An integrator is fitting a handling station to one customer's production line. Heavy round parts arrive lying flat and have to be turned over between two operations, which operators now do by hand. The integrator needs a pneumatic flip-over unit: a slide with a gripper that advances to the part, grips it by its rim, turns it over, lets go and withdraws.

The unit bolts to a flat steel bench inside the line's guard, in a dry factory hall. The line's own support carries the part. It drops 200 mm before the turn and rises again before the release. The line's controller runs the sequence, and the line supplies filtered air and fused 24 V DC. On site the fitters must be able to lift the unit in by hoist, and to set it sideways to the line by hand and lock it there.

The maker builds special machines. It has a general workshop for welding, sheet work, turning, milling, grinding and painting, and regular suppliers of castings, mouldings, heat treatment, plating, drives and pneumatics.

| Need | Target or limit |
|---|---|
| Yearly volume | 12 |
| Parts | Round, 200 to 220 mm across, up to 8 kg; rim must not be marked |
| Part's mid-plane above the bench | 220 to 260 mm, the same before and after |
| Advance | 250 mm at 200 mm/s |
| Gap between withdrawn unit and part | At least 50 mm |
| Turn | 180° at 120°/s |
| Level after the turn | Within 1 mm across the rim |
| Sideways setting | At least 40 mm in all; hand control withstands 14 N m |
| Loss of air or power | Part stays held |
| Space, in all positions | 1,200 x 1,200 mm, 550 mm high |
| Mass | 80 kg |
| Supply | 6 bar; 24 V, 12 W |

# The design

**What the part asks of the unit**

The part weighs 8 × 9.81 = 78.5 N and hangs far out in front. Three cases size the unit: the part held at full reach, the turn driven hard against its end, and the hand control forced at the end of its travel.

**Where the turning head hangs**

The 220 to 260 mm work height decides the layout. A roller table carries everything that is set sideways; its plate's top lies at 173 mm. A second plate, the paddle, stands 152 mm above it on two knees and carries the rails. The carriage runs on top, and the head hangs below it, midway between the plates, with its axis at 249 mm. The air block on the gripper reaches 69 mm from the axis, so it clears either plate by 7 mm as the head withdraws.

| Choice | Alternative | Why it loses |
|---|---|---|
| Head under the carriage | Rails on the table, head on top | Carriage top at 173 + 9.5 + 36 + 22 = 241; half a spindle housing (36) puts the axis at 277 |
| Turn actuator fixed on the table | Actuator on the carriage | Its body reaches 76 mm from its shaft, which leaves no gap to the paddle; about 5.9 kg more would slide |
| Slide cylinder at the side | Cylinder between the plates, on the centre line | The turn's shaft needs that space |
| Stops on the head | Stops in the actuator | Shaft twist and play would tilt the part |

**A slide that is pulled from one side**

A 25 mm cylinder gives 295 N out and 247 N back. A pull bar and cross arm lead its force to the carriage, 395 mm off centre. The yaw moment is 295 × 0.395 = 117 N m. Over the 108 mm between the ball blocks that is 1,080 N, shared by two blocks rated at 26.5 kN. The bar's middle lies 67 mm below the rod; two bronze guides under the cylinder's nose take the moment from that offset.

The part loads the front pair of blocks with 78.5 × 451.5/108 = 328 N. The front spindle bearing takes 78.5 × 377.5/57 = 520 N from it.

Carriage, head and part weigh about 35 kg (estimate). Stopping them takes ½ × 35 × 0.2² = 0.7 J, plus 295 × 0.012 = 3.5 J of cylinder work. An M20 shock absorber brakes the end of the outward stroke; the cylinder's cushion brakes the return.

**Half a turn that ends level**

A 63 mm rack actuator gives 1,870 N × 19 mm = 35.5 N m and is rated at 35 N m. A chain, a cross shaft, a 1:1 bevel gearbox and a ball spline bring this to the head while it slides.

| Link | At 35 N m | Capacity or result |
|---|---|---|
| Chain, sprocket radius 32 mm | 1,095 N | 06B-1, breaks at 8.9 kN |
| Cross shaft, 16 mm, at the outer bush | 1,095 × 36.5 = 40 N m bending | About 100 MPa, or 125 MPa with the torque |
| Outer bush | 1,095 × 81/44.5 = 1,990 N | 7.8 MPa |
| Gearbox | 35 N m | 50 N m |
| Ball spline | 35 N m | 74 N m |

The cross shaft alone twists about 1.6° at full torque, which is about 6 mm across the rim of a 220 mm part. So a lever on the spindle lands on two screwed absorbers, 62 mm from the axis. The actuator can swing 225°, so air still presses the lever down with 35/0.062 = 565 N. One millimetre across the rim is 1/220 × 62 = 0.28 mm at the absorber, about a fifth of a turn of its M14 x 1.5 thread.

The air alone puts 35 × 10/62 = 5.6 J into an absorber. With the moving head I expect about 8 J of its 16 J, an estimate to be measured. The lever arrives nearly 10° off square, so the absorbers are of the side-load type.

**Jaws that spare the rim**

A bought wide gripper closes each jaw with 686 N. Each finger carries two acetal wedges that form a 120° V, which centres the part and is softer than its rim. Each of the four contacts presses with 686/(2 sin 60°) = 396 N. With friction of 0.15 they hold 238 N, three times the part's weight. The jaws close by 26 mm on a 220 mm part and 38 mm on a 200 mm one, out of 45.5 mm each.

The aluminium fingers are 19 x 50.8 mm. At their M10 threads in the root block the stress is at most 686 × 203/2,240 = 62 MPa. They bend by about 0.5 mm at the V.

**Setting sideways by hand**

The table rides on four V rollers that embrace two hardened tracks. Two rollers sit in eccentric bushes that take out the play. A handwheel turns an M16 x 2 screw through a flexible shaft, 2 mm a turn. The lead angle of 2.5° is below the friction angle, 5.1° at a friction of 0.09, so the setting holds. At the right, two 20 mm rods on the frame guide the overhung drives, and a wing screw through one of them clamps the table. At 14 N m against a stop, with friction of 0.09 at thread and face, nut and stop press on each other with about 14,000/(1.1 + 0.9) = 7 kN, which sizes the collar's pin.

The rollers' M12 screws are tightened to 20 kN. Under the 18 mm head the aluminium cap then carries 20,000/111 = 180 MPa.

**Air and leads across two motions**

Two hoses and three leads roll in a tray along the slide. A rotary union with a slip ring takes the gripper's hoses and sensor lead across the turn. Pilot checks in the gripper hold the part without air, and its valve is detented. Slide and turn have double pilot checks, so they stand still at a stop. They also trap air, which must be vented by hand before service. So each of the two drives has a hand valve behind its checks, with a button on top of the valve terminal. It vents both sides at once, as air left in one side alone would throw the slide or the head. The line's air is shut off first. A vented drive has no air left to brake its next stroke. So before the restart slide and head are pushed by hand to an end of their travel, and the controller first presses each against that end, which fills one side again.

**Making twelve a year**

No mould or casting pattern pays at this volume. Plates and blocks are milled from stock, mostly with 7 mm inside corners.

| Pieces | Material | Process and what it asks |
|---|---|---|
| Roller plate, paddle, carriage, saddle, knees, cheeks | Aluminium 6061-T6 | Milled or routed from rolled plate; pockets open to one face |
| Blocks, brackets, fingers | Aluminium 6061-T6 | Milled from bar; bush seats reamed in one pass |
| Roller bushes, caps and spacers | Aluminium 6061-T6 | Turned from bar |
| Cross member | Mild steel S235 | Laser-cut, then drilled and tapped |
| Rollers | Steel C45 | Turned, V induction-hardened, ground with the bearing seat |
| Spindle, disc, lead screw, stop lever | Steel C45 | Turned or milled; hub keyways broached |
| Wheel shaft, clamp rod, cross shaft | Alloy steel 42CrMo4 | Toughened bar, ground last |
| Slide rods | Hardened shaft steel | Ends tapped, then ground |
| Lead nut, bar guides, coupling | Phosphor bronze | Machined from bar |
| Wedges, hose guides | Acetal | Milled |

Rails, tracks, cylinder, actuator, gearbox, gripper, union, absorbers, regulator and valve terminal are bought.

**Building and reaching it again**

1. Screw the stands to the cross member and the tracks to the stands.
2. Build rollers, shelf, drives and saddle onto the roller plate, and roll this table onto the tracks.
3. Fit lead screw, gearbox, cross shaft, handwheel and the two guide rods.
4. Add paddle, rails and carriage, then chain, guard and valves.
5. Mount the gripper and its fingers last.

The gripper unplugs at the union. A jack screw tensions the chain. Three 20 mm eyes take slings; an M8 bolt through the bar guides locks the slide for lifting and must come out before air is connected.

**Check against the brief**

| Target | Verdict |
|---|---|
| 12 a year | Met: no dedicated tooling |
| 200 to 220 mm parts | Met: 9 mm a side to enter at 220 |
| 8 kg, unmarked rim | To be tested |
| Mid-plane height | Met: 249 mm |
| 200 mm support drop | Met: with a part gripped, the head sweeps about 180 mm |
| 250 mm advance | Met; 200 mm/s to be tested |
| 50 mm gap | Met: 73 mm to a 220 mm part |
| 180° turn | Met; 120°/s to be tested |
| Level within 1 mm | To be tested |
| 40 mm setting | Met: 44 mm |
| 14 N m at the hand control | To be tested, chiefly the set screws and the flexible shaft |
| Part held without air or power | To be tested for leakage |
| Space | Met: 1,038 x 1,070 x 485 mm |
| Bolted to the bench | Met: eight holes for M10 bolts in the side plates |
| Lifting by hoist | Not shown: the load on each of the three eyes and the balance on the slings must be worked out, then a lift tried |
| 80 kg | Missed: about 92 kg, estimated |
| 6 bar; 24 V, 12 W | 6 bar met: all air forces above are worked out at it. 12 W not shown: 0.4 A for valves and 0.1 A for sensors make 12 W, with no margin. The valve terminal's 9 W leave 0.6 W for the dump valve's coil; its supplier must state the draw, and a coil that needs more must be changed |

The excess mass is the price of two stacked plates and a turn drive that does not ride on the carriage. That drive also adds a chain, a gearbox and a spline to maintain. Before release the buyer must say whether 92 kg will do, since a hoist lifts the unit in. If not, about 12 kg must first come out of the plates and the frame, and their bending has to be worked out again; the model doesn't have these lighter parts. The long fingers load the gripper's guides with 686 × 0.203 = 139 N m a jaw, which its supplier must confirm. The slide's absorber has only 1 mm of stroke left at the end, so its thread must be set on each unit until the cylinder, not the absorber, ends the travel. The roller plate's bending should lower the jaws by about 0.6 mm, an estimate to be measured.

design.py (build123d, millimetres) builds the pieces and their assembly, and ends with product, the parts list, where each made piece names the folder of its shop programs. Its other words: bodies: what moves as one, the first standing still; joins: how the copies of a body hold; joints: a tree, each at 0 in the pose drawn; stops: copies that meet at the end of a range; couples: gears, screws, belts and cables; followers: pushed along until they touch; cables: drawn only; order: each copy with the way it comes from, and how far; show: about six seconds of the product at work; beside: lies by the product; yearly: how many are made in a year; spec: the ratings, loads, sizes and flows of such a product; drives: what moves each axis; tools: tool points with their payload. Part 1 of 4:

FILE: design.py
"""Pneumatic flip-over unit: a hand-adjusted roller table, a 250 mm slide, a half turn between stops and a wide gripper with V jaws.

The origin lies on the floor under the middle of the four rollers. The jaws point to -y.

The unit is bolted down inside the guard of a line, whose controller works it."""
import math

from build123d import *


UP, DOWN, RIGHT, LEFT, BACK, FRONT = (0, 0, 1), (0, 0, -1), (1, 0, 0), (-1, 0, 0), (0, 1, 0), (0, -1, 0)
SIDES = (1, -1)
ON, UNDER = (Align.CENTER, Align.CENTER, Align.MIN), (Align.CENTER, Align.CENTER, Align.MAX)

# Plate stock
THIN, LIGHT, MEDIUM, STOUT, PLATE, HEAVY, INCH = 6.35, 9.5, 12.7, 16, 19, 22, 25.4
CORNER = 7  # inside radius of milled outlines
LEAD = 0.5  # lead-in of seats and shaft ends
PLAY = 0.04  # running and slip fits, on the diameter
PRESS, PIN_PLAY = 0.02, 0.05  # tight seats for pins and bearings, free holes for pins
WASHER, FLOAT = (6.4, 12, 1.6), 0.75  # ISO 7089 M6, and how far the piece under it can be set each way
BIG_WASHER = (8.4, 16, 1.6)  # ISO 7089 M8
SUNK_HEAD = 2.24  # ISO 10642, in diameters
POINT = 140  # angle of a drill's point
BACKLASH = 0.08  # of each wheel and rack
PRESSURE_ANGLE = math.radians(20)
# Metric screws: pitch, clearance hole, counterbore, ISO 4762 head, hexagon key
METRIC = {4: (0.7, 4.5, 8, 7, 3), 5: (0.8, 5.5, 9.5, 8.5, 4), 6: (1, 6.6, 11, 10, 5), 8: (1.25, 9, 14.5, 13, 6),
          10: (1.5, 11, 17.5, 16, 8), 12: (1.75, 13.5, 20, 18, 10)}

# Axes
ADJUST = 22  # each way
STROKE = 250
SWING, FLIP = 225, 180  # of the actuator and of the head: air holds the head on either stop with half the difference in hand
JAW_STROKE = 91 / 2
BAR, PAYLOAD = 6, 8  # air pressure, and kg in the jaws

# Frame
CROSS_X, CROSS_Y, CROSS_T = 385, (140, 235), 10
CROSS_LUG_Y, CROSS_WINDOW = 250, (366, 60)
SIDE_X, SIDE_W, SIDE_Y, SIDE_STEP = 337, 103, (29, 226), 104.5
SIDE_COLUMNS, SIDE_ROWS, ANCHOR_ROWS = 63.5, (162.5, 213.5), (41, 92)
BAR_X, BAR_Y, BAR_L, BAR_H = 304.5, 119, 178.5, 50
BAR_EYE, BAR_EYE_AT = 20, (39.5, 30)  # lifting eye between the posts; the front bracket has the third
STAND_X, STAND_Y, STAND_H, STAND_SEAT = 205, (-122, 185), 100, 46
STAND_HEIGHTS, STAND_WINDOW, STAND_WINDOW_Y = (20, 80, 38), (150, 44), 18  # toe, shoulder and heel
TRACK_L, TRACK_W, TRACK_T, TRACK_HOLE_Y = 590, 30, 12, 35
TRACK_Z = STAND_H + TRACK_T / 2

# Hand adjuster
WHEEL_Y, WHEEL_Z, WHEEL_D, RIM_D = 232.5, 108, 152, 16
HUB_X, HUB_L, HUB_D, RIM_X, HANDLE_ANGLE = 475, 20, 34, 502, 13
WHEEL_SHAFT_D, WHEEL_SHAFT_X = 12.7, (318, 495)
FLAT_DEPTH, FLAT_L = 1, 14  # flats for set screws
WHEEL_BUSH = (12.7, 19, 25, 28.5, 3)  # bore, outside, length, flange, its thickness
BLOCK_W, BLOCK_CROWN = 30, 15
WHEEL_BLOCK_X, WHEEL_BLOCK_FOOT = (349, 471.8), 400
SCREW_BLOCK_X = (20, 66)
FLEX_X, FLEX_D, FLEX_END = (69.2, 340), 15, (27, 34)
SET_SCREW_X = (FLEX_X[0] + 11, FLEX_X[1] - 11, HUB_X + HUB_L / 2)
LEAD_D, LEAD_PITCH, LEAD_END, LEAD_COLLAR = 16, 2, 91, (11, 17)  # M16, self-locking
WHEEL_TURNS = ADJUST / LEAD_PITCH * 360
LEAD_COLLAR_D = 24
LEAD_RELIEF = (13, 4)  # diameter and width
NUT_L, NUT_Y, NUT_ROWS, SHIM_T = 27, (198, 246), (211, 229), 1
NUT_X = LEAD_COLLAR[0] - ADJUST - NUT_L / 2
STOP_COLLAR_X, STOP_COLLAR_L = NUT_X - NUT_L / 2 - ADJUST, 16
LEAD_TIP, COLLAR_PIN_X = STOP_COLLAR_X - STOP_COLLAR_L, STOP_COLLAR_X - STOP_COLLAR_L / 2
SPARE_BUSH = (-179.5, 313.5)

# Rollers and roller plate
ROLLER_X, ROLLER_Y = 254, 82.5
ROLLERS = [(i * ROLLER_X, j * ROLLER_Y) for i in SIDES for j in SIDES]
REAR_ROLLERS, FRONT_ROLLERS = ROLLERS[::2], ROLLERS[1::2]
ECCENTRIC, TOMMY_HOLE = 0.5, (5, 12)  # the front bushes turn to set their rollers against the track
BUSH_SEATS = REAR_ROLLERS + [(x + ECCENTRIC, y) for x, y in FRONT_ROLLERS]
TABLE_Z, TABLE_X, TABLE_Y, TABLE_CUT = 148, 298.5, (-126, 241), 139
TABLE_TOP = TABLE_Z + INCH
NOTCH, NOTCH_R = 38, 13
TABLE_POCKETS = [(x, -52) for x in (-143, 0, 143)]  # the plate is solid between knees and rear rollers
TABLE_POCKET, TABLE_POCKET_DEPTH, POCKET_DEPTH = (135, 124), 20, 14
FLANGE_D, CAP_D, CAP_SINK, SLEEVE_D, STUD_D = 76, 57, 21, 30, 20
ROLLER_D, ROLLER_ROOT = 70, 57  # 90 degree V
ROLLER_FACES = (-15, 17.5)  # from the V
STUD_HEAD, STUD_FLATS, ROLLER_SPACER_D = 8, (22, 5), 40
ROLLER_BEARING, SPINDLE_BEARING = (20, 42, 12), (25, 47, 12)  # 6004 and 6005
RING_SHOULDER = 26  # bears on a 6004 inner ring only
CLIP_T, CLIP_SLOT, CLIP_DEPTH = 1.75, 1.85, 1.25  # DIN 472 grooves for bores of 42 and 47
CAP_Z, STUD_TOP = TABLE_TOP + LIGHT, TABLE_TOP + 5
POST_STUD, POST_RELIEF = 23, (9.4, 4)  # M12 stud and its relief

# Paddle, rails and carriage
HEAD_ROOM = 76  # the head withdraws between roller plate and paddle
TURN_Z = TABLE_TOP + HEAD_ROOM
PADDLE_Z = TURN_Z + HEAD_ROOM
PADDLE_TOP = PADDLE_Z + PLATE
PADDLE_X, PADDLE_Y, TONGUE_X, TONGUE_END, TONGUE_R = 127, (-192, 338), 32, 522, 25
PADDLE_POCKETS = [(0, -85, 136, 170), (0, 80, 56, 110), (0, 245, 56, 140), (0, 418, 48, 156)]
FOOT_HOLES, PADDLE_HOLE_Y, PADDLE_HOLE_D = (40, 360), 148.5, 5
KNEE_X, KNEE_FOOT, KNEE_TOP, KNEE_ARM = 51, (166, 241), (27, 330), 20
KNEE_NOSE, KNEE_STRUT = 24, (35, 30)
RAIL_X, RAIL_Y, RAIL_L, RAIL_PITCH, RAIL_HOLES = 95.25, 69, 520, 60, 9
RAIL_W, RAIL_H, RAIL_WAIST, RAIL_SINK, GUIDE_H = 23, 22, 16.6, 9, 36  # size 25 profile rail
RISER_W, RISER_SHOULDER, DOWEL_D, DOWEL_Y = 32, 4, 5, 215
DOWEL_X = RISER_W / 2
RAIL_Z = PADDLE_TOP + LIGHT
GUIDE_Y, GUIDE_HOLES = (-25, -133), (57, 45)
GUIDES = [(s * RAIL_X, y) for s in SIDES for y in GUIDE_Y]
CARRIAGE_X, CARRIAGE_Y, CARRIAGE_Z = 140.5, (-168, 10), RAIL_Z + GUIDE_H
CARRIAGE_TOP = CARRIAGE_Z + HEAVY
CARRIAGE_POCKET, CARRIAGE_POCKET_Y = (72, 130), -74
SPARE_HOLES = [(s * 45, y) for s in SIDES for y in (-86.5, -143.5)]
SMALL_HOLES = [(-25, -149.5), (25, -149.5), (31.5, 1.5), (56, 1.5)]
BRACKET_X, BRACKET_Y, BRACKET_GAP, BRACKET_WEB = 73.5, (-200, -156), 44, -175
BRACKET_H, BRACKET_EYE = 38, (20, 20)  # lifting eye
FLAG_BLOCK_W, FLAG_X, FLAG_Y, FLAG_VANE = 10.5, (-59, -15), -202, (13, 40)
STOP_X, STOP_H = (82, 113), 50
STRIKER_Y, STRIKER_H = (-63.5, -26), 70
ABSORBER_X, ABSORBER_Y, ABSORBER_Z = 145, (-153, -90), PADDLE_TOP + 25
ABSORBER_D, ABSORBER_PITCH, ABSORBER_STROKE = 20, 1.5, 13
ABSORBER_RESERVE = 1  # stroke left when the cylinder ends the slide's travel
PLUNGER_Y = ABSORBER_Y[1] + ABSORBER_RESERVE
MOUNT_X, MOUNT_Y, MOUNT_CROWN, MOUNT_BEVEL = 160, (-133, -101), 14, 10

# Saddle and drag link
CHEEK_X, CHEEK_LAP, CHEEK_TONGUE, CHEEK_WAIST = CARRIAGE_X - LIGHT, 18.5, 5, -61
HOUSING_W, HOUSING_DROP, HOUSING_CROWN = 70, 36, 31
HOUSING_SHOULDER = 43  # bears on a 6005 outer ring, and passes the coupling with its pin
SADDLE_TOP = TURN_Z - HOUSING_DROP
SADDLE_Z, SADDLE_Y, TAIL_X = SADDLE_TOP - STOUT, (CARRIAGE_Y[0], -90), (72, 126)
NOSE_X, NOSE_Y = 78, PADDLE_Y[0]
DROP_X, DROP_Y, DROP_DOWEL_Y = 100, (108, 205), ((134, 172), (141, 179))
ARM_Z, ARM_END, ARM_R, TAIL_R = 128, 160, 40, 200
PULL_W, PULL_H, LUG_W, LUG_T, LUG_CROWN = 10, 32, 18, 8, 11
BAR_GUIDE_Y, BAR_GUIDE_L, BAR_GUIDE_LIP, BAR_GUIDE_PLAY = -153, 36, 6, 0.15
BAR_GUIDE_H = TABLE_TOP - ARM_Z + BAR_GUIDE_LIP
LOCK_HOLE = METRIC[8][1]  # a transport bolt through guides and pull bar holds the slide out for lifting
HOSE_D, GRIP_HOSE_D, WIRE_D, HOSE_WAY = 6, 4, 3, 5
BEND = 22
HOSE_X, HOSE_Y, HOSE_Z = -94, 190, TURN_Z + 52  # ways through hose block and knees
HOSE_LANES, HOSE_RUNS, BUNDLE_R = (-1, -6, -10.5, 5, 9), (207, 197, 187, 207, 197), 4.3  # in the tray, behind the valves, in the eyes
HOSE_EYE, HOSE_BLOCK_CROWN = 16, 13  # the eyes pass an M8 plug
TRAY, TRAY_Y = (30, 20, 2), (-150, 250)  # channel: width, height, wall
HOSE_POST_X, HOSE_POST_Y, HOSE_EYE_Z = 150, 226, TURN_Z - 25

# Slide cylinder
BORE, ROD_D, ROD_PITCH = 25, 10, 1.25
CYLINDER_X, CYLINDER_Y, CYLINDER_W, CYLINDER_CAP, CYLINDER_RISE = 395, (-173, 147), 40, 19, 25
FOOT_W, FOOT_L, FOOT_T = 55, 29, 3
COUPLER_Y, COUPLER_D, COUPLER_END, ROD_END = (-473, -448), 23, -492, -459
SHELF_TOP = TABLE_TOP + MEDIUM
SHELF_BAY_R, SHELF_BAY_Y, SHELF_TOE = 30, 58, (266, 42)  # the shelf passes round a roller
CYLINDER_Z = SHELF_TOP + CYLINDER_RISE
CYLINDER_MID = sum(CYLINDER_Y) / 2
CYLINDER_END = (CYLINDER_Y[1] - CYLINDER_Y[0]) / 2
BARREL_END = CYLINDER_END - CYLINDER_CAP
PISTON_FACE = CYLINDER_MID - BARREL_END
CYLINDER_PISTON = 2 * BARREL_END - STROKE
ROD_L = PISTON_FACE - ROD_END
ROD_SEAL_GROOVE = (ROD_D + 3.4, 2.7)  # behind the gland, out of reach of the rod's spanner flats
SWITCH = (5, 24, 5)
CYLINDER_SWITCHES = [(CYLINDER_X - (CYLINDER_W - SWITCH[0]) / 2, CYLINDER_MID + s * STROKE / 2, CYLINDER_Z) for s in (-1, 1)]
G_EIGHTH = (9.73, 0.907)  # G1/8
BIG_FITTING, SMALL_FITTING = (13, 5, 19), (10, 4, 16.7)  # push-in: across flats, hexagon's and whole height
ELBOW_D, ELBOW_RISE, ELBOW_REACH = 12.8, 14, 21
SEALING_RING = (10, 13.5, 1)  # DIN 7603
CYLINDER_PORTS = (CYLINDER_Y[0] + CYLINDER_CAP / 2, CYLINDER_Y[1] - CYLINDER_CAP / 2)
VALVE_X, VALVE_Y, VALVE_H = (305.5, 349.5), (48, 156), 35  # it draws out between the posts
VALVE_TOP = SHELF_TOP + VALVE_H
ELBOW_SEAT = CYLINDER_Z + CYLINDER_W / 2 + SEALING_RING[2]
HOSE_LEVEL, ELBOW_Z = VALVE_TOP + BEND, ELBOW_SEAT + ELBOW_RISE

# Right plate, adjusting slide and regulator
POST_D, POST_L = 16, 80
DECK_X, DECK_Y, DECK_Z = (216, 395), (16, 239), SHELF_TOP + POST_L
DECK_TOP = DECK_Z + MEDIUM
DECK_COLUMNS, DECK_POST_ROWS, DECK_OPEN_ROWS = (296, 359), (35, 169.5), (85.5, 220)
SLIDE_Y, SLIDE_Z, SLIDE_X, SLIDE_W, SLIDE_H = 127.5, DECK_TOP + 32.5, (325.5, 462), 75, 48
DECK_EYE, DECK_EYES = 30, [(244.5, SLIDE_Y + s * ROLLER_Y) for s in SIDES]
END_L, END_W, END_H, END_X, PEDESTAL_X, LEG_W = 44.5, 69, 32, 277.5, 510, 28
LEG_Y = SLIDE_Y - (END_W - LEG_W) / 2  # a hand's width from the crank
GUIDE_D, GUIDE_SPREAD, THIN_ROD_D, SOCKET = 20, 21, 12, 12
SLIDE_ROD_L = PEDESTAL_X - END_X + SOCKET
GUIDE_BUSH = (20, 23, 20)
WING_X, WING_Y, WING_BOSS = 297.5, SLIDE_Y + GUIDE_SPREAD, 10
WING_THREAD, WING_SEAT = (6, 50), GUIDE_D / 2 - FLAT_DEPTH
SHOE_D, SHOE_L = 11, SLIDE_Z - WING_SEAT - DECK_TOP - PLAY
T_NUT, T_SLOT = (13, 6, 7.7, 4), (14.5, 6.3, 8, 4.5)  # DIN 508 nut and its slot: width and height of the head, then of the neck
T_SLOT_X, T_SLOT_MOUTH = (258, WING_X + ADJUST + T_NUT[0] / 2), 20
TIE_FLATS, TIE_FLAT_X = (10, 6), (END_X + 4, PEDESTAL_X - 4)  # across flats and width
OIL_HOLE_X, NIPPLE_X, SLIDE_SLOT, SLIDE_SLOT_X = 363, 372, (26, 13, 2), 381
CAP_SPACER_D, CAP_SPACER_L = 20, 52
RIB_X = DECK_X[1] - PLATE / 2
RIB_HORN, RIB_BROW = 30, 14
REGULATOR_D, REGULATOR_Y, REGULATOR_Z = 90, (31, 89.5), DECK_TOP + 46
STUB_Y, STUB_REACH, STUB_D = 82.5, 89, 12
OUTLET, SWITCH_LEAD, DUMP_LEAD = (366, 60), (312, STUB_Y), (341, 64)  # ways through the right plate

# The valve terminal's push-in ports and sockets
SUPPLY_PORT, SLIDE_PORTS, TURN_PORTS = (343, OUTLET[1]), [(343, 76), (343, 90)], [(338, 110), (326, 110)]
GRIP_LINES = [(336, VALVE_TOP - 9), (326, VALVE_TOP - 9), (316, VALVE_TOP - 9)]
TURN_INPUTS, SLIDE_INPUTS, DUMP_OUTPUT = [(340, SHELF_TOP + 11), (330, SHELF_TOP + 11)], (62, 76), (326, 58)
VENTS, VENT_BUTTON = [(322, 90), (313, 110)], (10, 6)  # hand valves of slide and turn, reached from the left under the right plate

# Rotary actuator and its transmission
ACTUATOR_BORE, ACTUATOR_W, ACTUATOR_L, ACTUATOR_Y = 63, 80, 275, 265.5
ACTUATOR_X = DECK_X[1] + ACTUATOR_W / 2
ACTUATOR_CAP, ACTUATOR_SHAFT_D, ACTUATOR_SHAFT_END = (76, 27), 25, 525
ACTUATOR_GEAR, RACK_RISE, ACTUATOR_DROP = (2, 19), 36, 26  # module and teeth
ACTUATOR_BEARING, ACTUATOR_BEARING_X = (25, 42, 9), (-23, 31)
CHAIN_X, CHAIN_PITCH, CHAIN_LINKS, CHAIN_ROLLER, SPROCKET_TEETH = 484, 9.525, 44, 6.35, 21  # 06B-1
CHAIN_W, CHAIN_JOINT = 13.5, 3.3  # ISO 606: over the pins, and more at the connecting link, whose clip faces outward
TAKE_UP, SLOT_FLOOR = (-0.5, 3), 9  # a jack screw raises the actuator in the rib's slots to tension the chain
JACK, JACK_THREAD = (424, 268), (8, 35)
SPROCKET_T, SPROCKET_HUB, SPROCKET_L = 5.3, 38, (16, 31)
ACTUATOR_KEY_X = CHAIN_X + 5
SPROCKET_SCREW_Z = (9, 16)
GUARD_X, GUARD_R, GUARD_WALL, GUARD_HOLE, GUARD_BOSS = (475.5, 498.5), 42, 3, 45, 15
GUARD_SPACER = (5.3, 10, 20)
CHAIN_CENTRES = (CHAIN_LINKS - SPROCKET_TEETH) / 2 * CHAIN_PITCH
SPROCKET_R = CHAIN_PITCH / 2 / math.sin(math.pi / SPROCKET_TEETH)
ACTUATOR_Z = TURN_Z + math.sqrt(CHAIN_CENTRES**2 - (ACTUATOR_Y - WHEEL_Y) ** 2)
CHAIN_WAY = Vector(0, ACTUATOR_Y - WHEEL_Y, ACTUATOR_Z - TURN_Z)
CHAIN_LEAN = CHAIN_WAY.get_angle(Vector(UP))
ACTUATOR_FOOT, BORE_Z = ACTUATOR_Z - ACTUATOR_DROP, ACTUATOR_Z + RACK_RISE
RACK_RATE = math.radians(math.prod(ACTUATOR_GEAR) / 2)  # mm a degree
RACK_L = ACTUATOR_L - SWING * RACK_RATE
RACK_Y = ACTUATOR_Y - FLIP / 2 * RACK_RATE  # clear of both caps while the head is on its stops
ACTUATOR_PORTS = [(405, 184), (405, 203)]
RIB_TOP = DECK_TOP + 156
CROSS_SHAFT_D, CROSS_SHAFT_X = 16, (42, 489)
CROSS_BUSH = (16, 22, 16, 28, 3)
HANGER_X, HANGER_TOE, HANGER_W = (398, GUARD_X[0] - GUARD_WALL - GUARD_SPACER[2]), 279, 34
HANGER_TOP, HANGER_FLANGE = ACTUATOR_FOOT - 3, 15
GEARBOX_W, GEARBOX_HOLES, GEARBOX_SLOT, GEARBOX_HUB_END = 76, 56, 33, 76
GEARBOX_FACE = KNEE_X - PLATE / 2
GEARBOX_SLEEVE = 30  # outside of both hollow shafts
MITRE_WHEEL = [(GEARBOX_SLEEVE / 2, 20.2), (20, 20.2), (28, 28.2), (25, 30.8), (GEARBOX_SLEEVE / 2, 30.8)]  # drawn to its pitch cone
SPLINE, SPLINE_Y = (3, 15, 20, 8), (-73, 276)  # ball spline: crests, root, outside, crest width
COUPLING, COUPLING_OFFSET, COUPLING_Y = (20, 38, 32), 1.5, -89.5  # shaft ends, outside, length; how far it floats each way
COUPLING_PIN, COUPLING_PINS = (8, 40), [(-82.5, UP), (-64.5, RIGHT)]  # ISO 8734
SMALL_KEY, BIG_KEY = (5, 5, 25, 3), (8, 7, 20, 4)  # DIN 6885: width, height, length, depth in the shaft
CROSS_KEYS = (CROSS_SHAFT_X[0] + 21, CROSS_SHAFT_X[1] - 14.5)

# Spindle and disc
DISC_D, DISC_Y = 127, (-236, -220)
DISC_HUB_D, DISC_HUB_END, PILOT_D, PILOT_T, PILOT_SINK = 40, -204, 36, 8, 5
SPINDLE_D, SPINDLE_COLLAR, SPINDLE_Y = 25, 31, (-230.5, -74)
DISC_KEY_Y = (SPINDLE_Y[0] + DISC_HUB_END) / 2
BEARING_Y, CROSS_PIN_D = (-162, -105), 6
SHAFT_CLIP = (23.9, 1.3, 1.2)  # DIN 471 groove, its width and the ring's

# The head's stops and its rotary union
LEVER_Y, LEVER_HUB, LEVER_W, LEVER_REACH = (-179, -169), 38, 16, 71
SPINDLE_KEYS = (DISC_KEY_Y, (DISC_HUB_END + LEVER_Y[1]) / 2)
DAMPER_D, DAMPER_PITCH, DAMPER_L, DAMPER_STROKE, DAMPER_CAP = 14, 1.5, 60, 10, (8, 20)
DAMPER_X, DAMPER_Y, DAMPER_TOP = 62, sum(LEVER_Y) / 2, TURN_Z - LEVER_W / 2
STOP_SWITCHES = [(s * DAMPER_X, DAMPER_Y + (DAMPER_D + SWITCH[2]) / 2 - 1, DAMPER_TOP - 2 - SWITCH[1] / 2) for s in SIDES]
UNION_D, UNION_SLEEVE, UNION_Y = 70, 48, (DISC_Y[1], -203, -180)
TETHER_X, TETHER_W, TETHER_T = 42, 10, 1  # a spring steel leaf holds the stator back and lets it float
UNION_REACH, ROTOR_SCREW_Y, ROTOR_PORT_Y, STATOR_PORT_Y, STATOR_PORT_Z = 40, -212, -207.5, -192, (9, 0, -9)

# Gripper and its manifold
GRIP_BORE, GRIP_L, GRIP_W, GRIP_H, GUIDE_RISE, GUIDE_LAND = 40, 150, 75, 100, 35, 17
GRIP_Y = DISC_Y[0] - GRIP_W / 2
PISTON_T, PISTON_BOSS, BOSS_D = 12, 1.5, 18
GLAND_D, GLAND_T, GLAND_X = 42, 9, JAW_STROKE + PISTON_T + 2 * PISTON_BOSS
GRIP_GEAR, PINION_T, PINION_JOURNAL, PINION_POCKET, RACK_GAPS = (1.5, 18), 14, (12, 6), 32, range(-2, 12)
PINION_R = math.prod(GRIP_GEAR) / 2
COVER_D, COVER_T = 56, 3
AIRWAY, GALLERY_Z = 3, 28
SENSOR, SENSOR_Y = (70, 7, 7), 27  # it spans the stroke of the piston's ring magnet
MANIFOLD_X, MANIFOLD_W, THROTTLE, MANIFOLD_HOLE, WINDOW_D = (-69, 44.5), 38, (0, 9), (-58, 4), 11
GRIP_PORTS, PORT_RISE = [THROTTLE, (-18, 0)], 6.5  # to open, to close
FITTING_Y, FITTING_Z = GRIP_Y + MANIFOLD_W / 2, TURN_Z + GRIP_H / 2 + PORT_RISE
PORT_RING, PISTON_RING, ROD_RING, FITTING_RING, NEEDLE_RING = (4, 1.5), (35, 3), (12, 2), (5, 1.5), (7.5, 1.5)  # O-rings, bore and cord
RING_GROOVE = (2.7, 1.7)  # width and depth for a cord of 2
PORT_GROOVE, PORT_SEAT = 7.7, 1.2
NEEDLE_HEAD, NEEDLE_THREAD, NEEDLE_SEAT, NEEDLE_FLOOR = (10, 4), (5, 6), (2.5, 4), 12.5  # diameters and heights
NEEDLE_SHUT, NEEDLE_TURNS = 13, 2  # it stands two turns open
NEEDLE_Z = NEEDLE_SHUT + NEEDLE_TURNS * METRIC[NEEDLE_THREAD[0]][0]

# Jaws, from the gripper's middle
ROOT_X, FINGER_X, FINGER_H, FINGER_END, FINGER_EDGE = 157.5, (174, 193), 50.8, -270, 2
STRIP_LIP = 12.7
SPACER_T, WEDGE_T, WEDGE_L, WEDGE_LAND, WEDGE_GAP, V_ANGLE = 23, 32, 51, 8, 32, 120
V_Y = FINGER_END + WEDGE_L + WEDGE_GAP / 2
RACK_MIDDLES = [k * math.pi * GRIP_GEAR[0] for k in RACK_GAPS]
RACK_FLAT = (RACK_MIDDLES[0] - math.pi * GRIP_GEAR[0] / 2, RACK_MIDDLES[-1] + math.pi * GRIP_GEAR[0] / 2)


def at(point, way=UP, across=None):
    """A place whose z points that way."""
    return Plane(point, x_dir=across, z_dir=way).location


# Where the pieces stand
SIDE_PLATES = [Pos(s * SIDE_X, 0, 0) for s in SIDES]
SIDE_BARS = [Pos(BAR_X, BAR_Y, RIB_TOP), Pos(-BAR_X, BAR_Y, INCH) * Rot(Z=180)]
STANDS = [Pos(s * STAND_X, 0, 0) for s in SIDES]
TRACK_DOWELS = [stand * Pos(0, s * (ROLLER_Y - ROLLER_ROOT / 2 - TRACK_W - DOWEL_D / 2), STAND_H) for stand in STANDS for s in SIDES]
WHEEL_BLOCK, SCREW_BLOCK = (Pos(x[0], WHEEL_Y, WHEEL_Z) for x in (WHEEL_BLOCK_X, SCREW_BLOCK_X))
NUT = Pos(NUT_X, WHEEL_Y, WHEEL_Z)
CLAMP = Pos(WING_X, WING_Y)
PEDESTAL, END_BLOCK, SLIDE_BODY = (Pos(x, SLIDE_Y, SLIDE_Z) for x in (PEDESTAL_X, END_X, SLIDE_X[0]))
NIPPLE = at((NIPPLE_X, SLIDE_Y + SLIDE_W / 2, SLIDE_Z), BACK, UP)
TABLE, SHELF, DECK, PADDLE, CARRIAGE, BRACKET, SADDLE, ARM = (
    Pos(0, 0, z) for z in (TABLE_Z, TABLE_TOP, DECK_Z, PADDLE_Z, CARRIAGE_Z, CARRIAGE_TOP, SADDLE_Z, ARM_Z))
KNEES = [Pos(s * KNEE_X, 0, TABLE_TOP) for s in SIDES]
RISERS = [Pos(s * RAIL_X, RAIL_Y, PADDLE_TOP) * Rot(Z=90 - 90 * s) for s in SIDES]
DOWELS = [riser * Pos(DOWEL_X, s * DOWEL_Y) for riser in RISERS for s in SIDES]
STOP = Pos(STOP_X[0], PADDLE_Y[0], PADDLE_Z)
MOUNT = Pos(ABSORBER_X, MOUNT_Y[1], ABSORBER_Z)
RIB = Pos(RIB_X, 0, DECK_TOP)
HANGER, GEARBOX = Pos(HANGER_X[0], WHEEL_Y, TURN_Z), Pos(0, WHEEL_Y, TURN_Z)
GUARD, GUARD_PLATE = (at((x, WHEEL_Y, TURN_Z), RIGHT, CHAIN_WAY) for x in (GUARD_X[0], GUARD_X[0] - GUARD_WALL))
ACTUATOR = Pos(ACTUATOR_X, ACTUATOR_Y, ACTUATOR_Z)
ACTUATOR_CAPS = [at((ACTUATOR_X, ACTUATOR_Y + s * ACTUATOR_L / 2, BORE_Z), (0, s, 0), UP) for s in SIDES]
CYLINDER = Pos(CYLINDER_X, CYLINDER_MID, CYLINDER_Z)
REGULATOR = Pos(DECK_X[1], REGULATOR_Y[0], REGULATOR_Z)
VALVES = Pos(VALVE_X[0], VALVE_Y[0], SHELF_TOP)
CHEEKS = [Pos(s * CHEEK_X, 0, CARRIAGE_Z) for s in SIDES]
STRIKER = Pos(CARRIAGE_X, STRIKER_Y[1], CARRIAGE_TOP)
FLAG_BLOCK, FLAG = Pos(-BRACKET_GAP, FLAG_Y, CARRIAGE_TOP), Pos(FLAG_X[0], FLAG_Y, CARRIAGE_TOP)
HOUSING, HOSE_BLOCK = Pos(0, SADDLE_Y[0], TURN_Z), Pos(HOSE_X, SADDLE_Y[0], TURN_Z)
HOSE_POST, HOSE_TRAY = Pos(HOSE_POST_X, HOSE_POST_Y, HOSE_EYE_Z), at((HOSE_X, TRAY_Y[0], SADDLE_TOP), BACK, LEFT)
DROP = Pos(DROP_X, DROP_Y[0], ARM_Z + STOUT)
DROP_DOWELS = [at((DROP_X, y, z), way) for z, way, row in zip((SADDLE_Z, ARM_Z + STOUT), (UP, DOWN), DROP_DOWEL_Y) for y in row]
PULL_BAR = Pos(CYLINDER_X, COUPLER_Y[0], ARM_Z)
BAR_GUIDES = [Pos(CYLINDER_X, BAR_GUIDE_Y, ARM_Z) * Rot(Z=a) for a in (0, 180)]
DAMPERS, UNION = [Pos(s * DAMPER_X, DAMPER_Y, DAMPER_TOP) for s in SIDES], Pos(Z=TURN_Z)
DISC = at((0, DISC_Y[0], TURN_Z), BACK, UP)
GRIPPER = Pos(0, GRIP_Y, TURN_Z)
MANIFOLD = GRIPPER * Pos(Z=GRIP_H / 2)
NEEDLE = MANIFOLD * Pos(*THROTTLE, NEEDLE_Z)
SENSOR_CLAMP = at((SENSOR[0] - 3, GRIP_W / 2, 0), BACK)
FITTINGS = [at((x, FITTING_Y, FITTING_Z), BACK, RIGHT) for x, _ in GRIP_PORTS]
JAWS = [GRIPPER, GRIPPER * Rot(Y=180)]
ROOT, FINGER, STRIP = Pos(X=ROOT_X), Pos(X=FINGER_X[0]), Pos(X=FINGER_X[1])
ROOT_DOWELS = [at((0, 0, s * 20), LEFT) for s in SIDES]
PADS = [Pos(FINGER_X[0] - SPACER_T, V_Y + s * WEDGE_GAP / 2) * Rot(X=90 - 90 * s) for s in SIDES]


class Screws:
    """A set of socket screws, fitted with thread locker. The points lie where the threads begin; the heads bear one grip further that way."""

    sets = []

    def __init__(self, size, length, grip, way, points, sunk=False, floats=False):
        self.size, self.length, self.grip, self.way, self.sunk, self.floats = size, length, grip, way, sunk, floats
        self.mouths = [at(point, way) for point in points]
        self.name = f"{'Countersunk screw' if sunk else 'Screw'} M{size}x{length}"
        before = sum(len(other.mouths) for other in Screws.sets if other.name == self.name)
        self.copies = [f"{self.name}-{before + k + 1}" for k in range(len(points))]
        washers = sum(len(other.washers) for other in Screws.sets)
        self.washers = [f"Washer-{washers + k + 1}" for k in range(len(points)) if floats]
        Screws.sets.append(self)


def jaw_screws(size, length, grip, way, points, sunk=False):
    """The same set on the right jaw and on the left one."""
    return [Screws(size, length, grip, tuple(s * v for v in way), [(jaw * Pos(p)).position for p in points], sunk) for jaw, s in zip(JAWS, SIDES)]


SIDE_SCREWS = Screws(6, 16, 8, UP, [(i * SIDE_X + j * SIDE_COLUMNS / 2, y, CROSS_T) for i in SIDES for j in SIDES for y in SIDE_ROWS])
CAP_GRIP = 6.5
ROLLER_SCREWS = Screws(12, 30, CAP_Z + CAP_GRIP - STUD_TOP, UP, [(x, y, STUD_TOP) for x, y in ROLLERS[1:]])
TALL_CAP_SCREW = Screws(12, 90, MEDIUM + CAP_SPACER_L + CAP_GRIP, UP, [(*ROLLERS[0], DECK_Z)])
POSTS = [(x, y) for x in DECK_COLUMNS for y in DECK_POST_ROWS]
DECK_SCREWS = Screws(6, 16, 6, UP, [(x, y, DECK_Z) for x, y in POSTS])
PADDLE_SCREWS = Screws(8, 25, 10, UP, [(s * KNEE_X, 39, PADDLE_Z) for s in SIDES])
RAIL_SCREWS = Screws(6, 35, LIGHT + RAIL_H - RAIL_SINK, UP,
                     [(s * RAIL_X, RAIL_Y + (k - RAIL_HOLES // 2) * RAIL_PITCH, PADDLE_TOP) for s in SIDES for k in range(RAIL_HOLES)])
CARRIAGE_SCREWS = Screws(8, 25, 13, UP,
                         [(x + i * GUIDE_HOLES[0] / 2, y + j * GUIDE_HOLES[1] / 2, CARRIAGE_Z) for x, y in GUIDES for i in SIDES for j in SIDES])
BRACKET_SCREWS = Screws(12, 30, 9.5, UP, [(s * 59, -185.5, CARRIAGE_TOP) for s in SIDES])
FOOT_SCREWS = Screws(5, 12, FOOT_T, UP,
                     [(CYLINDER_X + i * FOOT_HOLES[0] / 2, CYLINDER_MID + j * FOOT_HOLES[1] / 2, SHELF_TOP) for i in SIDES for j in SIDES])
MANIFOLD_SCREWS = Screws(8, 20, 9, UP, [(s * 31.5, GRIP_Y, TURN_Z + GRIP_H / 2) for s in SIDES])
UPPER_FINGER_SCREWS = jaw_screws(10, 30, 14, UP, [(182.5, 0, FINGER_H / 2)])

# Screws from below and from the sides
STAND_SCREWS = Screws(8, 25, CROSS_T, DOWN, [(s * STAND_X, y, CROSS_T) for s in SIDES for y in (153, 175)], sunk=True)
BLOCK_SCREWS = [Screws(8, 25, CROSS_T, DOWN, [(x, WHEEL_Y, CROSS_T) for x in pair], sunk=True) for pair in ((31, 55), (414, 458))]
PEDESTAL_SCREWS = Screws(8, 25, CROSS_T, DOWN, [(PEDESTAL_X + END_L / 2 + s * 10.5, LEG_Y, CROSS_T) for s in SIDES], sunk=True)
TRACK_SCREWS = Screws(8, 25, TRACK_T, UP, [(i * STAND_X, j * TRACK_HOLE_Y, STAND_H) for i in SIDES for j in SIDES])
LEFT_BAR_SCREWS = Screws(8, 30, 16, DOWN, [(x, BAR_Y, INCH) for x in (-368, -320)])
RIGHT_BAR_SCREWS = Screws(8, 25, 10, FRONT, [(RIB_X, BAR_Y + PLATE / 2, RIB_TOP + BAR_H / 2 + s * 12) for s in SIDES])
SLIDE_ENDS = [(RIGHT, PEDESTAL_X, True), (LEFT, END_X - SOCKET, False)]  # the rods find their place on the pedestal from the slide body
SLIDE_ROD_SCREWS = [Screws(6, 35, 24, way, [(x, SLIDE_Y + k * GUIDE_SPREAD, SLIDE_Z) for k in (-1, 0, 1)], floats=floats) for way, x, floats in SLIDE_ENDS]
NUT_SCREWS = Screws(8, 25, 10 + SHIM_T, UP, [(NUT_X, y, TABLE_Z - SHIM_T) for y in NUT_ROWS])
KNEE_SCREWS = Screws(8, 25, 10, DOWN, [(s * KNEE_X, y, TABLE_TOP) for s in SIDES for y in (178, 203, 228)])
KNEE_ARM_SCREWS = Screws(6, 30, KNEE_ARM, DOWN, [(s * KNEE_X, y, PADDLE_Z) for s in SIDES for y in (298, 320)])
GEARBOX_SCREWS = Screws(6, 25, 12.5, RIGHT,
                        [(GEARBOX_FACE, WHEEL_Y + i * GEARBOX_HOLES / 2, TURN_Z + j * GEARBOX_HOLES / 2) for i in SIDES for j in SIDES], floats=True)
SHELF_SCREWS = Screws(8, 20, 8, DOWN, [(x, y, TABLE_TOP) for x, y in ((229, 134), (229, 156), (251, 134), (276, 31))])
POST_SCREWS = Screws(6, 25, MEDIUM, DOWN, [(x, y, SHELF_TOP) for x, y in POSTS], sunk=True)
VALVE_SCREWS = Screws(6, 25, MEDIUM, DOWN, [(sum(VALVE_X) / 2, y, SHELF_TOP) for y in (62, 98)], sunk=True)
RIB_SCREWS = Screws(6, 25, MEDIUM, DOWN, [(RIB_X, y, DECK_TOP) for y in (22.5, 177, 205)])
SLIDE_BODY_SCREWS = Screws(6, 25, MEDIUM, DOWN, [(x, SLIDE_Y + s * 30, DECK_TOP) for x in (337, 384) for s in SIDES], sunk=True)
REGULATOR_SCREWS = Screws(6, 25, MEDIUM, DOWN, [(384, y, DECK_TOP) for y in (58, 78)], sunk=True)
ACTUATOR_SCREWS = Screws(8, 25, SLOT_FLOOR + BIG_WASHER[2], LEFT, [(DECK_X[1], y, BORE_Z + s * 28.5) for y in (156, 226) for s in SIDES])
ACTUATOR_CAP_SCREWS = [Screws(8, 30, 18.5, (0, s, 0), [(ACTUATOR_X + i * 29, ACTUATOR_Y + s * ACTUATOR_L / 2, BORE_Z + j * 29) for i in SIDES for j in SIDES])
                       for s in SIDES]
HANGER_SCREWS = Screws(8, 25, 10.5, LEFT, [(DECK_X[1], 227, DECK_TOP + z) for z in (12, 35)])
GUARD_POSTS = [(42, 8), (58, 8)]  # between the chain's two runs
GUARD_SCREWS = Screws(5, 45, 36, RIGHT, [(GUARD_PLATE * Pos(*post, -GUARD_SPACER[2])).position for post in GUARD_POSTS])
STOP_SCREWS = Screws(4, 16, THIN, FRONT, [(sum(STOP_X) / 2 + s * 8, PADDLE_Y[0], PADDLE_Z + PLATE / 2) for s in SIDES], sunk=True)
MOUNT_SCREWS = Screws(6, 35, 24, RIGHT, [(PADDLE_X, sum(MOUNT_Y) / 2 + s * 8, PADDLE_Z + PLATE / 2) for s in SIDES])
CHEEK_SCREWS = [Screws(6, 16, CHEEK_TONGUE, (s, 0, 0),
                       [(s * (CARRIAGE_X - CHEEK_TONGUE), y, CARRIAGE_Z + CHEEK_LAP / 2) for y in (-16, -79, -138)], sunk=True) for s in SIDES]
SADDLE_SCREWS = [Screws(6, 25, LIGHT, (s, 0, 0), [(s * CHEEK_X, y, SADDLE_Z + STOUT / 2) for y in (-101, -129, -157)], sunk=True) for s in SIDES]
HOUSING_SCREWS = Screws(8, 20, 7, DOWN, [(s * 27, y, SADDLE_TOP) for s in SIDES for y in (-154, -104)])
HOSE_BLOCK_SCREWS = Screws(6, 30, STOUT, DOWN, [(HOSE_X + s * 8, SADDLE_Y[0] + STOUT / 2, SADDLE_TOP) for s in SIDES])
TRAY_SCREWS = Screws(5, 12, TRAY[2], UP, [(HOSE_X, y, SADDLE_TOP) for y in (-141, -112)])
TETHER_SCREW = Screws(5, 12, 2 * TETHER_T, UP, [(TETHER_X, UNION_Y[2] - TETHER_W / 2, SADDLE_TOP)])
HOSE_POST_SCREW = Screws(6, 25, 12.5, DOWN, [(HOSE_POST_X, HOSE_POST_Y, TABLE_TOP)])
DROP_ROWS = (120, 156, 193)
TAIL_SCREWS = Screws(8, 20, 7, UP, [(DROP_X, y, SADDLE_Z) for y in DROP_ROWS])
DROP_SCREWS = Screws(8, 20, 7, DOWN, [(DROP_X, y, ARM_Z + STOUT) for y in DROP_ROWS])
ARM_SCREWS = Screws(6, 25, PULL_W, RIGHT, [(CYLINDER_X - PULL_W / 2, y, ARM_Z + STOUT / 2) for y in (117, 134, 151)])
BAR_GUIDE_SCREWS = Screws(6, 60, BAR_GUIDE_H, DOWN, [(CYLINDER_X + i * 12.5, BAR_GUIDE_Y + j * 11, TABLE_TOP) for i in SIDES for j in SIDES])
LUG_SCREWS = Screws(5, 16, LUG_T, FRONT, [(CYLINDER_X, COUPLER_Y[0], ARM_Z + PULL_H / 2 + s * 9) for s in SIDES])
STRIKER_SCREWS = Screws(6, 16, 6.6, RIGHT, [(CARRIAGE_X, sum(STRIKER_Y) / 2, CARRIAGE_TOP - z) for z in (34, 56)])
FLAG_SCREWS = Screws(4, 40, BRACKET_WEB - FLAG_Y + THIN, FRONT,
                     [(FLAG_BLOCK_W / 2 - BRACKET_GAP, BRACKET_WEB, CARRIAGE_TOP + HEAVY / 2 + s * 5.2) for s in SIDES], sunk=True)
SPINDLE_SCREW = Screws(8, 25, SPINDLE_Y[0] - DISC_Y[0] - PILOT_SINK + PILOT_T, FRONT, [(0, SPINDLE_Y[0], TURN_Z)], sunk=True)
DISC_SCREWS = Screws(8, 20, 7, BACK, [(i * 48, DISC_Y[0], TURN_Z + j * 16) for i in SIDES for j in SIDES])
DISC_DOWEL = at((-34, DISC_Y[0], TURN_Z), FRONT)
ROOT_SCREWS = jaw_screws(8, 20, 8, RIGHT, [(ROOT_X, i * 27, j * 12) for i in SIDES for j in SIDES])
LOWER_FINGER_SCREWS = jaw_screws(10, 30, 14, DOWN, [(182.5, 0, -FINGER_H / 2)])
STRIP_SCREWS = jaw_screws(4, 16, THIN, RIGHT, [(FINGER_X[1], i * 31.5, j * 44) for i in SIDES for j in SIDES], sunk=True)
WEDGE_SCREWS = jaw_screws(6, 50, SPACER_T + 12, RIGHT, [(FINGER_X[0] - SPACER_T, V_Y + i * 54, j * 13) for i in SIDES for j in SIDES])


# Features

def outline(corners, plane=Plane.XY):
    """A closed sketch through (u, v) corners; a third number rounds that corner."""
    with BuildSketch(plane) as sketch:
        Polygon(*[corner[:2] for corner in corners], align=None)
        for u, v, radius in (corner for corner in corners if len(corner) == 3):
            fillet(sketch.vertices().sort_by_distance((u, v, 0))[0], radius)
    return sketch.sketch


def both_sides(half):
    """The corners of a symmetric outline from those of its right half."""
    return half + [(-corner[0], *corner[1:]) for corner in reversed(half)]


def block(x, y, z, mode=Mode.ADD):
    """A box between two values on each axis."""
    with Locations((min(x), min(y), min(z))):
        Box(*(abs(b - a) for a, b in (x, y, z)), align=Align.MIN, mode=mode)


def boss(d, length, *places):
    with Locations(*places):
        Cylinder(d / 2, length, align=ON)


def hexagon(flats, plane):
    with BuildSketch(plane) as sketch:
        RegularPolygon(flats / 2, 6, major_radius=False, rotation=30)
    return sketch.sketch


def drill(d, depth, *places, lead=0, point=False):
    """Holes that go in against each place's z, with a lead-in, and flat or pointed at the bottom."""
    r = d / 2
    mouth = [(r + lead, 0), (r, -lead)] if lead else [(r, 0)]
    tip = r / math.tan(math.radians(POINT / 2)) if point else 0
    with BuildPart() as hole:
        revolve(outline([(0, 0), *mouth, (r, -depth), (0, -depth - tip)], Plane.XZ), Axis.Z)
    with Locations(*places):
        add(hole.part, mode=Mode.SUBTRACT)


def core(size):
    """The tap drill."""
    return round(size - METRIC[size][0], 1)


def thread(size, depth, *places):
    """Blind tapped holes, drilled two pitches deeper."""
    drill(core(size), depth + 2 * METRIC[size][0], *places, point=True)
    drill(size, depth, *places)


def thread_depth(screws):
    return math.ceil(screws.length - screws.grip + 1.5 * METRIC[screws.size][0])


def tap_for(screws, place, through=0):
    """The threads for a set of screws in the piece that stands at that place."""
    mouths = [place.inverse() * mouth for mouth in screws.mouths]
    if through:
        drill(screws.size, through, *mouths)
    else:
        thread(screws.size, thread_depth(screws), *mouths)


def clear_for(screws, place, sink=None):
    """Clearance holes, counterbored or countersunk wherever the head lies inside the piece."""
    grip, (hole, counterbore) = screws.grip, METRIC[screws.size][1:3]
    if screws.floats:
        grip, hole, counterbore = grip - WASHER[2], screws.size + 2 * FLOAT, WASHER[1] + 2 * FLOAT + 0.5
    seats = [place.inverse() * mouth * Pos(Z=grip) for mouth in screws.mouths]
    drill(hole, grip, *seats, lead=(SUNK_HEAD * screws.size - hole) / 2 if screws.sunk else 0)
    if not screws.sunk:
        sink = sink or 2 * screws.size
        drill(counterbore, sink, *[seat * Pos(Z=sink) for seat in seats])


def dowel_seats(place, *dowels):
    """Tight holes in the piece that the dowels stand out of."""
    drill(DOWEL_D - PRESS, 13, *[place.inverse() * dowel for dowel in dowels], lead=LEAD, point=True)


def dowel_holes(place, *dowels):
    """Free holes in the piece that goes onto them."""
    drill(DOWEL_D + PIN_PLAY, 12, *[place.inverse() * dowel * Rot(X=180) for dowel in dowels], lead=LEAD, point=True)


def rod_section(d, length):
    return [(0, 0), (d / 2 - LEAD, 0), (d / 2, LEAD), (d / 2, length - LEAD), (d / 2 - LEAD, length), (0, length)]


def tube_section(bore, d, length):
    return [(bore / 2, 0), *rod_section(d, length)[1:-1], (bore / 2, length)]


def key_outline(key, plane):
    with BuildSketch(plane) as sketch:
        SlotOverall(key[2], key[0])
    return sketch.sketch


def keyseat(key, d, z):
    """A DIN 6885 seat on the +x side of a shaft along z."""
    extrude(key_outline(key, Plane((d / 2, 0, z), x_dir=UP, z_dir=RIGHT)), -key[3], mode=Mode.SUBTRACT)


def keyway_top(key, d):
    return d / 2 + key[1] - key[3] + 0.3


def flat(d, z):
    """A seat for a screw on the +x side of a shaft along z."""
    block((d / 2 - FLAT_DEPTH, d), (-d, d), (z - FLAT_L / 2, z + FLAT_L / 2), Mode.SUBTRACT)


def gear_outline(module, teeth, plane=Plane.XY):
    """Involute teeth, the first on +x."""
    pitch = module * teeth / 2
    base, root, tip = pitch * math.cos(PRESSURE_ANGLE), pitch - 1.25 * module, pitch + module

    def spot(radius, tooth, side):
        roll = math.acos(min(base / radius, 1))
        half = (math.pi * module / 2 - BACKLASH) / (2 * pitch) + math.tan(PRESSURE_ANGLE) - PRESSURE_ANGLE - math.tan(roll) + roll
        angle = 2 * math.pi * tooth / teeth + side * half
        return radius * math.cos(angle), radius * math.sin(angle)

    with BuildSketch(plane) as sketch:
        with BuildLine():
            for k in range(teeth):
                for s in SIDES:
                    Line(spot(root, k, s), spot(base, k, s))
                    ThreePointArc(*[spot(radius, k, s) for radius in (base, pitch, tip)])
                Line(spot(tip, k, -1), spot(tip, k, 1))
                Line(spot(root, k, 1), spot(root, k + 1, -1))
        make_face()
    return sketch.sketch


def rack_gaps(module, middles, plane):
    """The gaps of a rack whose pitch line is the plane's u axis and whose teeth point to +v."""
    half = [(math.pi * module / 4 + BACKLASH / 2 + v * math.tan(PRESSURE_ANGLE), v) for v in (-1.25 * module, 2 * module)]
    with BuildSketch(plane) as sketch:
        with Locations(*[(u, 0) for u in middles]):
            Polygon(*both_sides(half), align=None)
    return sketch.sketch

# Frame and hand adjuster

def make_cross_member():
    front, back = CROSS_Y
    toe, heel, end = LEG_Y - LEG_W / 2, LEG_Y + LEG_W / 2, PEDESTAL_X + END_L
    lug, wheel_lug = SCREW_BLOCK_X, (WHEEL_BLOCK_FOOT, WHEEL_BLOCK_X[1])  # lugs and outrigger
    with BuildPart() as member:
        extrude(outline([(-CROSS_X, front), (wheel_lug[0], front, CORNER), (wheel_lug[0] + front - toe, toe, CORNER), (end, toe), (end, heel),
                         (wheel_lug[1], heel, CORNER), (wheel_lug[1], CROSS_LUG_Y), (wheel_lug[0], CROSS_LUG_Y), (wheel_lug[0], back, CORNER / 2),
                         (lug[1], back, CORNER), (lug[1], CROSS_LUG_Y), (lug[0], CROSS_LUG_Y), (lug[0], back, CORNER), (-CROSS_X, back)]), CROSS_T)
        with BuildSketch():
            with Locations((0, (front + back) / 2)):
                SlotOverall(*CROSS_WINDOW)
        extrude(amount=CROSS_T, mode=Mode.SUBTRACT)
        tap_for(SIDE_SCREWS, Pos(), through=CROSS_T)
        for screws in (STAND_SCREWS, *BLOCK_SCREWS, PEDESTAL_SCREWS):
            clear_for(screws, Pos())
    return member.part


def make_side_plate():
    front, back = SIDE_Y
    rebate = CROSS_Y[0] - 0.2  # laps over the cross member
    with BuildPart() as plate:
        extrude(outline([(front, 0), (rebate, 0), (rebate, CROSS_T), (back, CROSS_T), (back, INCH), (SIDE_STEP, INCH), (SIDE_STEP, MEDIUM),
                         (front, MEDIUM)], Plane.YZ), SIDE_W / 2, both=True)
        drill(METRIC[10][1], MEDIUM, *[(s * SIDE_COLUMNS / 2, y, MEDIUM) for s in SIDES for y in ANCHOR_ROWS])  # for M10 anchor bolts
        clear_for(SIDE_SCREWS, SIDE_PLATES[1])
        clear_for(LEFT_BAR_SCREWS, SIDE_PLATES[1])
    return plate.part


def make_side_bar():
    with BuildPart() as bar:
        block((0, BAR_L), (-PLATE / 2, PLATE / 2), (0, BAR_H))
        drill(BAR_EYE, PLATE, *[at((BAR_EYE_AT[0], s * PLATE / 2, BAR_EYE_AT[1]), (0, s, 0)) for s in SIDES], lead=2 * LEAD)
        clear_for(RIGHT_BAR_SCREWS, SIDE_BARS[0])
        tap_for(LEFT_BAR_SCREWS, SIDE_BARS[1])
    return bar.part


def make_track_stand():
    front, back = STAND_Y
    rebate, (toe, shoulder, heel) = CROSS_Y[0] - CORNER, STAND_HEIGHTS
    with BuildPart() as stand:
        extrude(outline([(front, 0), (rebate, 0), (rebate, CROSS_T, CORNER), (back, CROSS_T), (back, heel), (STAND_SEAT, shoulder, CORNER),
                         (STAND_SEAT, STAND_H), (-STAND_SEAT, STAND_H), (-STAND_SEAT, shoulder, CORNER), (front, toe)], Plane.YZ), PLATE / 2, both=True)
        with BuildSketch(Plane.YZ):
            with Locations((STAND_WINDOW_Y, shoulder / 2)):
                SlotOverall(*STAND_WINDOW)
        extrude(amount=PLATE, both=True, mode=Mode.SUBTRACT)
        tap_for(STAND_SCREWS, STANDS[0])
        tap_for(TRACK_SCREWS, STANDS[0])
        dowel_seats(STANDS[0], *TRACK_DOWELS[:2])  # the tracks' backs lie against the dowels
    return stand.part


def make_wheel_block():
    length, foot, floor = WHEEL_BLOCK_X[1] - WHEEL_BLOCK_X[0], WHEEL_BLOCK_FOOT - WHEEL_BLOCK_X[0], CROSS_T - WHEEL_Z
    with BuildPart() as bearing:
        extrude(outline([(0, BLOCK_CROWN), (0, -BLOCK_CROWN), (foot, -2 * BLOCK_CROWN, 2 * CORNER), (foot, floor), (length, floor),
                         (length, BLOCK_CROWN)], Plane.XZ), BLOCK_W / 2, both=True)
        drill(WHEEL_BUSH[1], length, at((0, 0, 0), LEFT), at((length, 0, 0), RIGHT), lead=LEAD)
        tap_for(BLOCK_SCREWS[1], WHEEL_BLOCK)
    return bearing.part


def make_screw_block():
    length = SCREW_BLOCK_X[1] - SCREW_BLOCK_X[0]
    with BuildPart() as bearing:
        block((0, length), (-BLOCK_W / 2, BLOCK_W / 2), (CROSS_T - WHEEL_Z, BLOCK_CROWN))
        drill(WHEEL_BUSH[1], length, at((0, 0, 0), LEFT), at((length, 0, 0), RIGHT), lead=LEAD)
        tap_for(BLOCK_SCREWS[0], SCREW_BLOCK)
    return bearing.part


def make_wheel_shaft():
    start, end = WHEEL_SHAFT_X
    with BuildPart() as shaft:
        revolve(outline(rod_section(WHEEL_SHAFT_D - PLAY, end - start), Plane.XZ), Axis.Z)
        for x in SET_SCREW_X[1:]:
            flat(WHEEL_SHAFT_D, x - start)
    return shaft.part


def make_lead_screw():
    r, journal, collar, neck = LEAD_D / 2, (WHEEL_SHAFT_D - PLAY) / 2, LEAD_COLLAR_D / 2, LEAD_RELIEF[0] / 2
    face, back = LEAD_COLLAR
    with BuildPart() as screw:
        revolve(outline([(0, LEAD_TIP), (journal - LEAD, LEAD_TIP), (journal, LEAD_TIP + LEAD), (journal, STOP_COLLAR_X), (r, STOP_COLLAR_X + r - journal),
                         (r, face - LEAD_RELIEF[1]), (neck, face - LEAD_RELIEF[1]), (neck, face), (collar, face), (collar, back), (journal, back),
                         (journal, LEAD_END - LEAD), (journal - LEAD, LEAD_END), (0, LEAD_END)], Plane.XZ), Axis.Z)
        flat(WHEEL_SHAFT_D, SET_SCREW_X[0])
        drill(CROSS_PIN_D, LEAD_D, at((r, 0, COLLAR_PIN_X), RIGHT))
    return screw.part


def make_stop_collar():
    with BuildPart() as collar:
        revolve(outline(tube_section(WHEEL_SHAFT_D, LEAD_COLLAR_D, STOP_COLLAR_L), Plane.XZ), Axis.Z)
        drill(CROSS_PIN_D, LEAD_COLLAR_D, at((LEAD_COLLAR_D / 2, 0, STOP_COLLAR_L / 2), RIGHT))
    return collar.part


def make_lead_nut():
    with BuildPart() as nut:
        block((-NUT_L / 2, NUT_L / 2), [y - WHEEL_Y for y in NUT_Y], (-BLOCK_CROWN, TABLE_Z - SHIM_T - WHEEL_Z))
        drill(LEAD_D, NUT_L, at((NUT_L / 2, 0, 0), RIGHT))
        tap_for(NUT_SCREWS, NUT)
    return nut.part


def make_nut_shim():  # its thickness is chosen to bring the nut in line with the screw
    half, slot, (front, back) = NUT_L / 2, METRIC[8][1] / 2, NUT_Y
    with BuildPart() as shim:
        extrude(outline(both_sides([(slot, NUT_ROWS[1] + 6, 3), (slot, front, 1), (half, front, 1), (half, back, 1)])), SHIM_T)
    return shim.part


def make_slide_pedestal():
    half, floor = END_W / 2, CROSS_T - SLIDE_Z
    with BuildPart() as pedestal:
        extrude(outline([(-half, floor), (LEG_W - half, floor), (LEG_W - half, -1.5 * END_H, 2 * CORNER), (half, -END_H / 2), (half, END_H / 2),
                         (-half, END_H / 2)], Plane.YZ), END_L)
        clear_for(SLIDE_ROD_SCREWS[0], PEDESTAL, sink=END_L)
        tap_for(PEDESTAL_SCREWS, PEDESTAL)
    return pedestal.part


def make_slide_end_block():
    with BuildPart() as end:
        block((-END_L, 0), (-END_W / 2, END_W / 2), (-END_H / 2, END_H / 2))
        drill(GUIDE_D, SOCKET, *[at((0, s * GUIDE_SPREAD, 0), RIGHT) for s in SIDES], lead=LEAD)
        drill(THIN_ROD_D, SOCKET, at((0, 0, 0), RIGHT), lead=LEAD)
        clear_for(SLIDE_ROD_SCREWS[1], END_BLOCK)
    return end.part


def tapped_rod(d, length, screws):
    """Ground bar with a thread in each end."""
    with BuildPart() as rod:
        revolve(outline(rod_section(d, length), Plane.XZ), Axis.Z)
        thread(screws.size, thread_depth(screws), at((0, 0, 0), DOWN), Pos(Z=length))
    return rod.part


def make_slide_rod():
    return tapped_rod(GUIDE_D - PLAY, SLIDE_ROD_L, SLIDE_ROD_SCREWS[0])


def make_clamp_rod():
    z = WING_X - END_X + SOCKET
    with BuildPart() as rod:
        add(make_slide_rod())
        for s in SIDES:  # seats for wing screw and shoe
            block((s * WING_SEAT, s * GUIDE_D), (-GUIDE_D, GUIDE_D), (z - SHOE_D / 2 - LEAD, z + SHOE_D / 2 + LEAD), Mode.SUBTRACT)
        drill(METRIC[WING_THREAD[0]][1], GUIDE_D, at((GUIDE_D / 2, 0, z), RIGHT))
    return rod.part


def make_clamp_shoe():  # the wing screw squeezes the T slot's lips between it and the nut
    with BuildPart() as shoe:
        revolve(outline(tube_section(METRIC[WING_THREAD[0]][1], SHOE_D, SHOE_L), Plane.XZ), Axis.Z)
    return shoe.part


def make_slide_tie_rod():
    across, wide = TIE_FLATS
    with BuildPart() as rod:
        add(tapped_rod(THIN_ROD_D - PLAY, SLIDE_ROD_L, SLIDE_ROD_SCREWS[0]))
        with Locations(*[(s * (across + THIN_ROD_D) / 2, 0, x - END_X + SOCKET) for s in SIDES for x in TIE_FLAT_X]):
            Box(THIN_ROD_D, THIN_ROD_D, wide, mode=Mode.SUBTRACT)  # spanner flats
    return rod.part


def make_slide_body():
    length, floor = SLIDE_X[1] - SLIDE_X[0], DECK_TOP - SLIDE_Z
    with BuildPart() as body:
        block((0, length), (-SLIDE_W / 2, SLIDE_W / 2), (floor, floor + SLIDE_H))
        for x, way in ((0, LEFT), (length, RIGHT)):
            drill(GUIDE_BUSH[1], length, *[at((x, s * GUIDE_SPREAD, 0), way) for s in SIDES], lead=LEAD)
        drill(THIN_ROD_D + 1, length, at((0, 0, 0), LEFT))
        drill(6, floor + SLIDE_H, (OIL_HOLE_X - SLIDE_X[0], 0, floor + SLIDE_H))
        drill(6, SLIDE_W / 2 - GUIDE_SPREAD, SLIDE_BODY.inverse() * NIPPLE)  # M6
        with BuildSketch(Plane.XY.offset(floor + SLIDE_H)):
            with Locations((SLIDE_SLOT_X - SLIDE_X[0], 0)):
                SlotOverall(*SLIDE_SLOT[:2])
        extrude(amount=-SLIDE_SLOT[2], mode=Mode.SUBTRACT)
        tap_for(SLIDE_BODY_SCREWS, SLIDE_BODY)
    return body.part
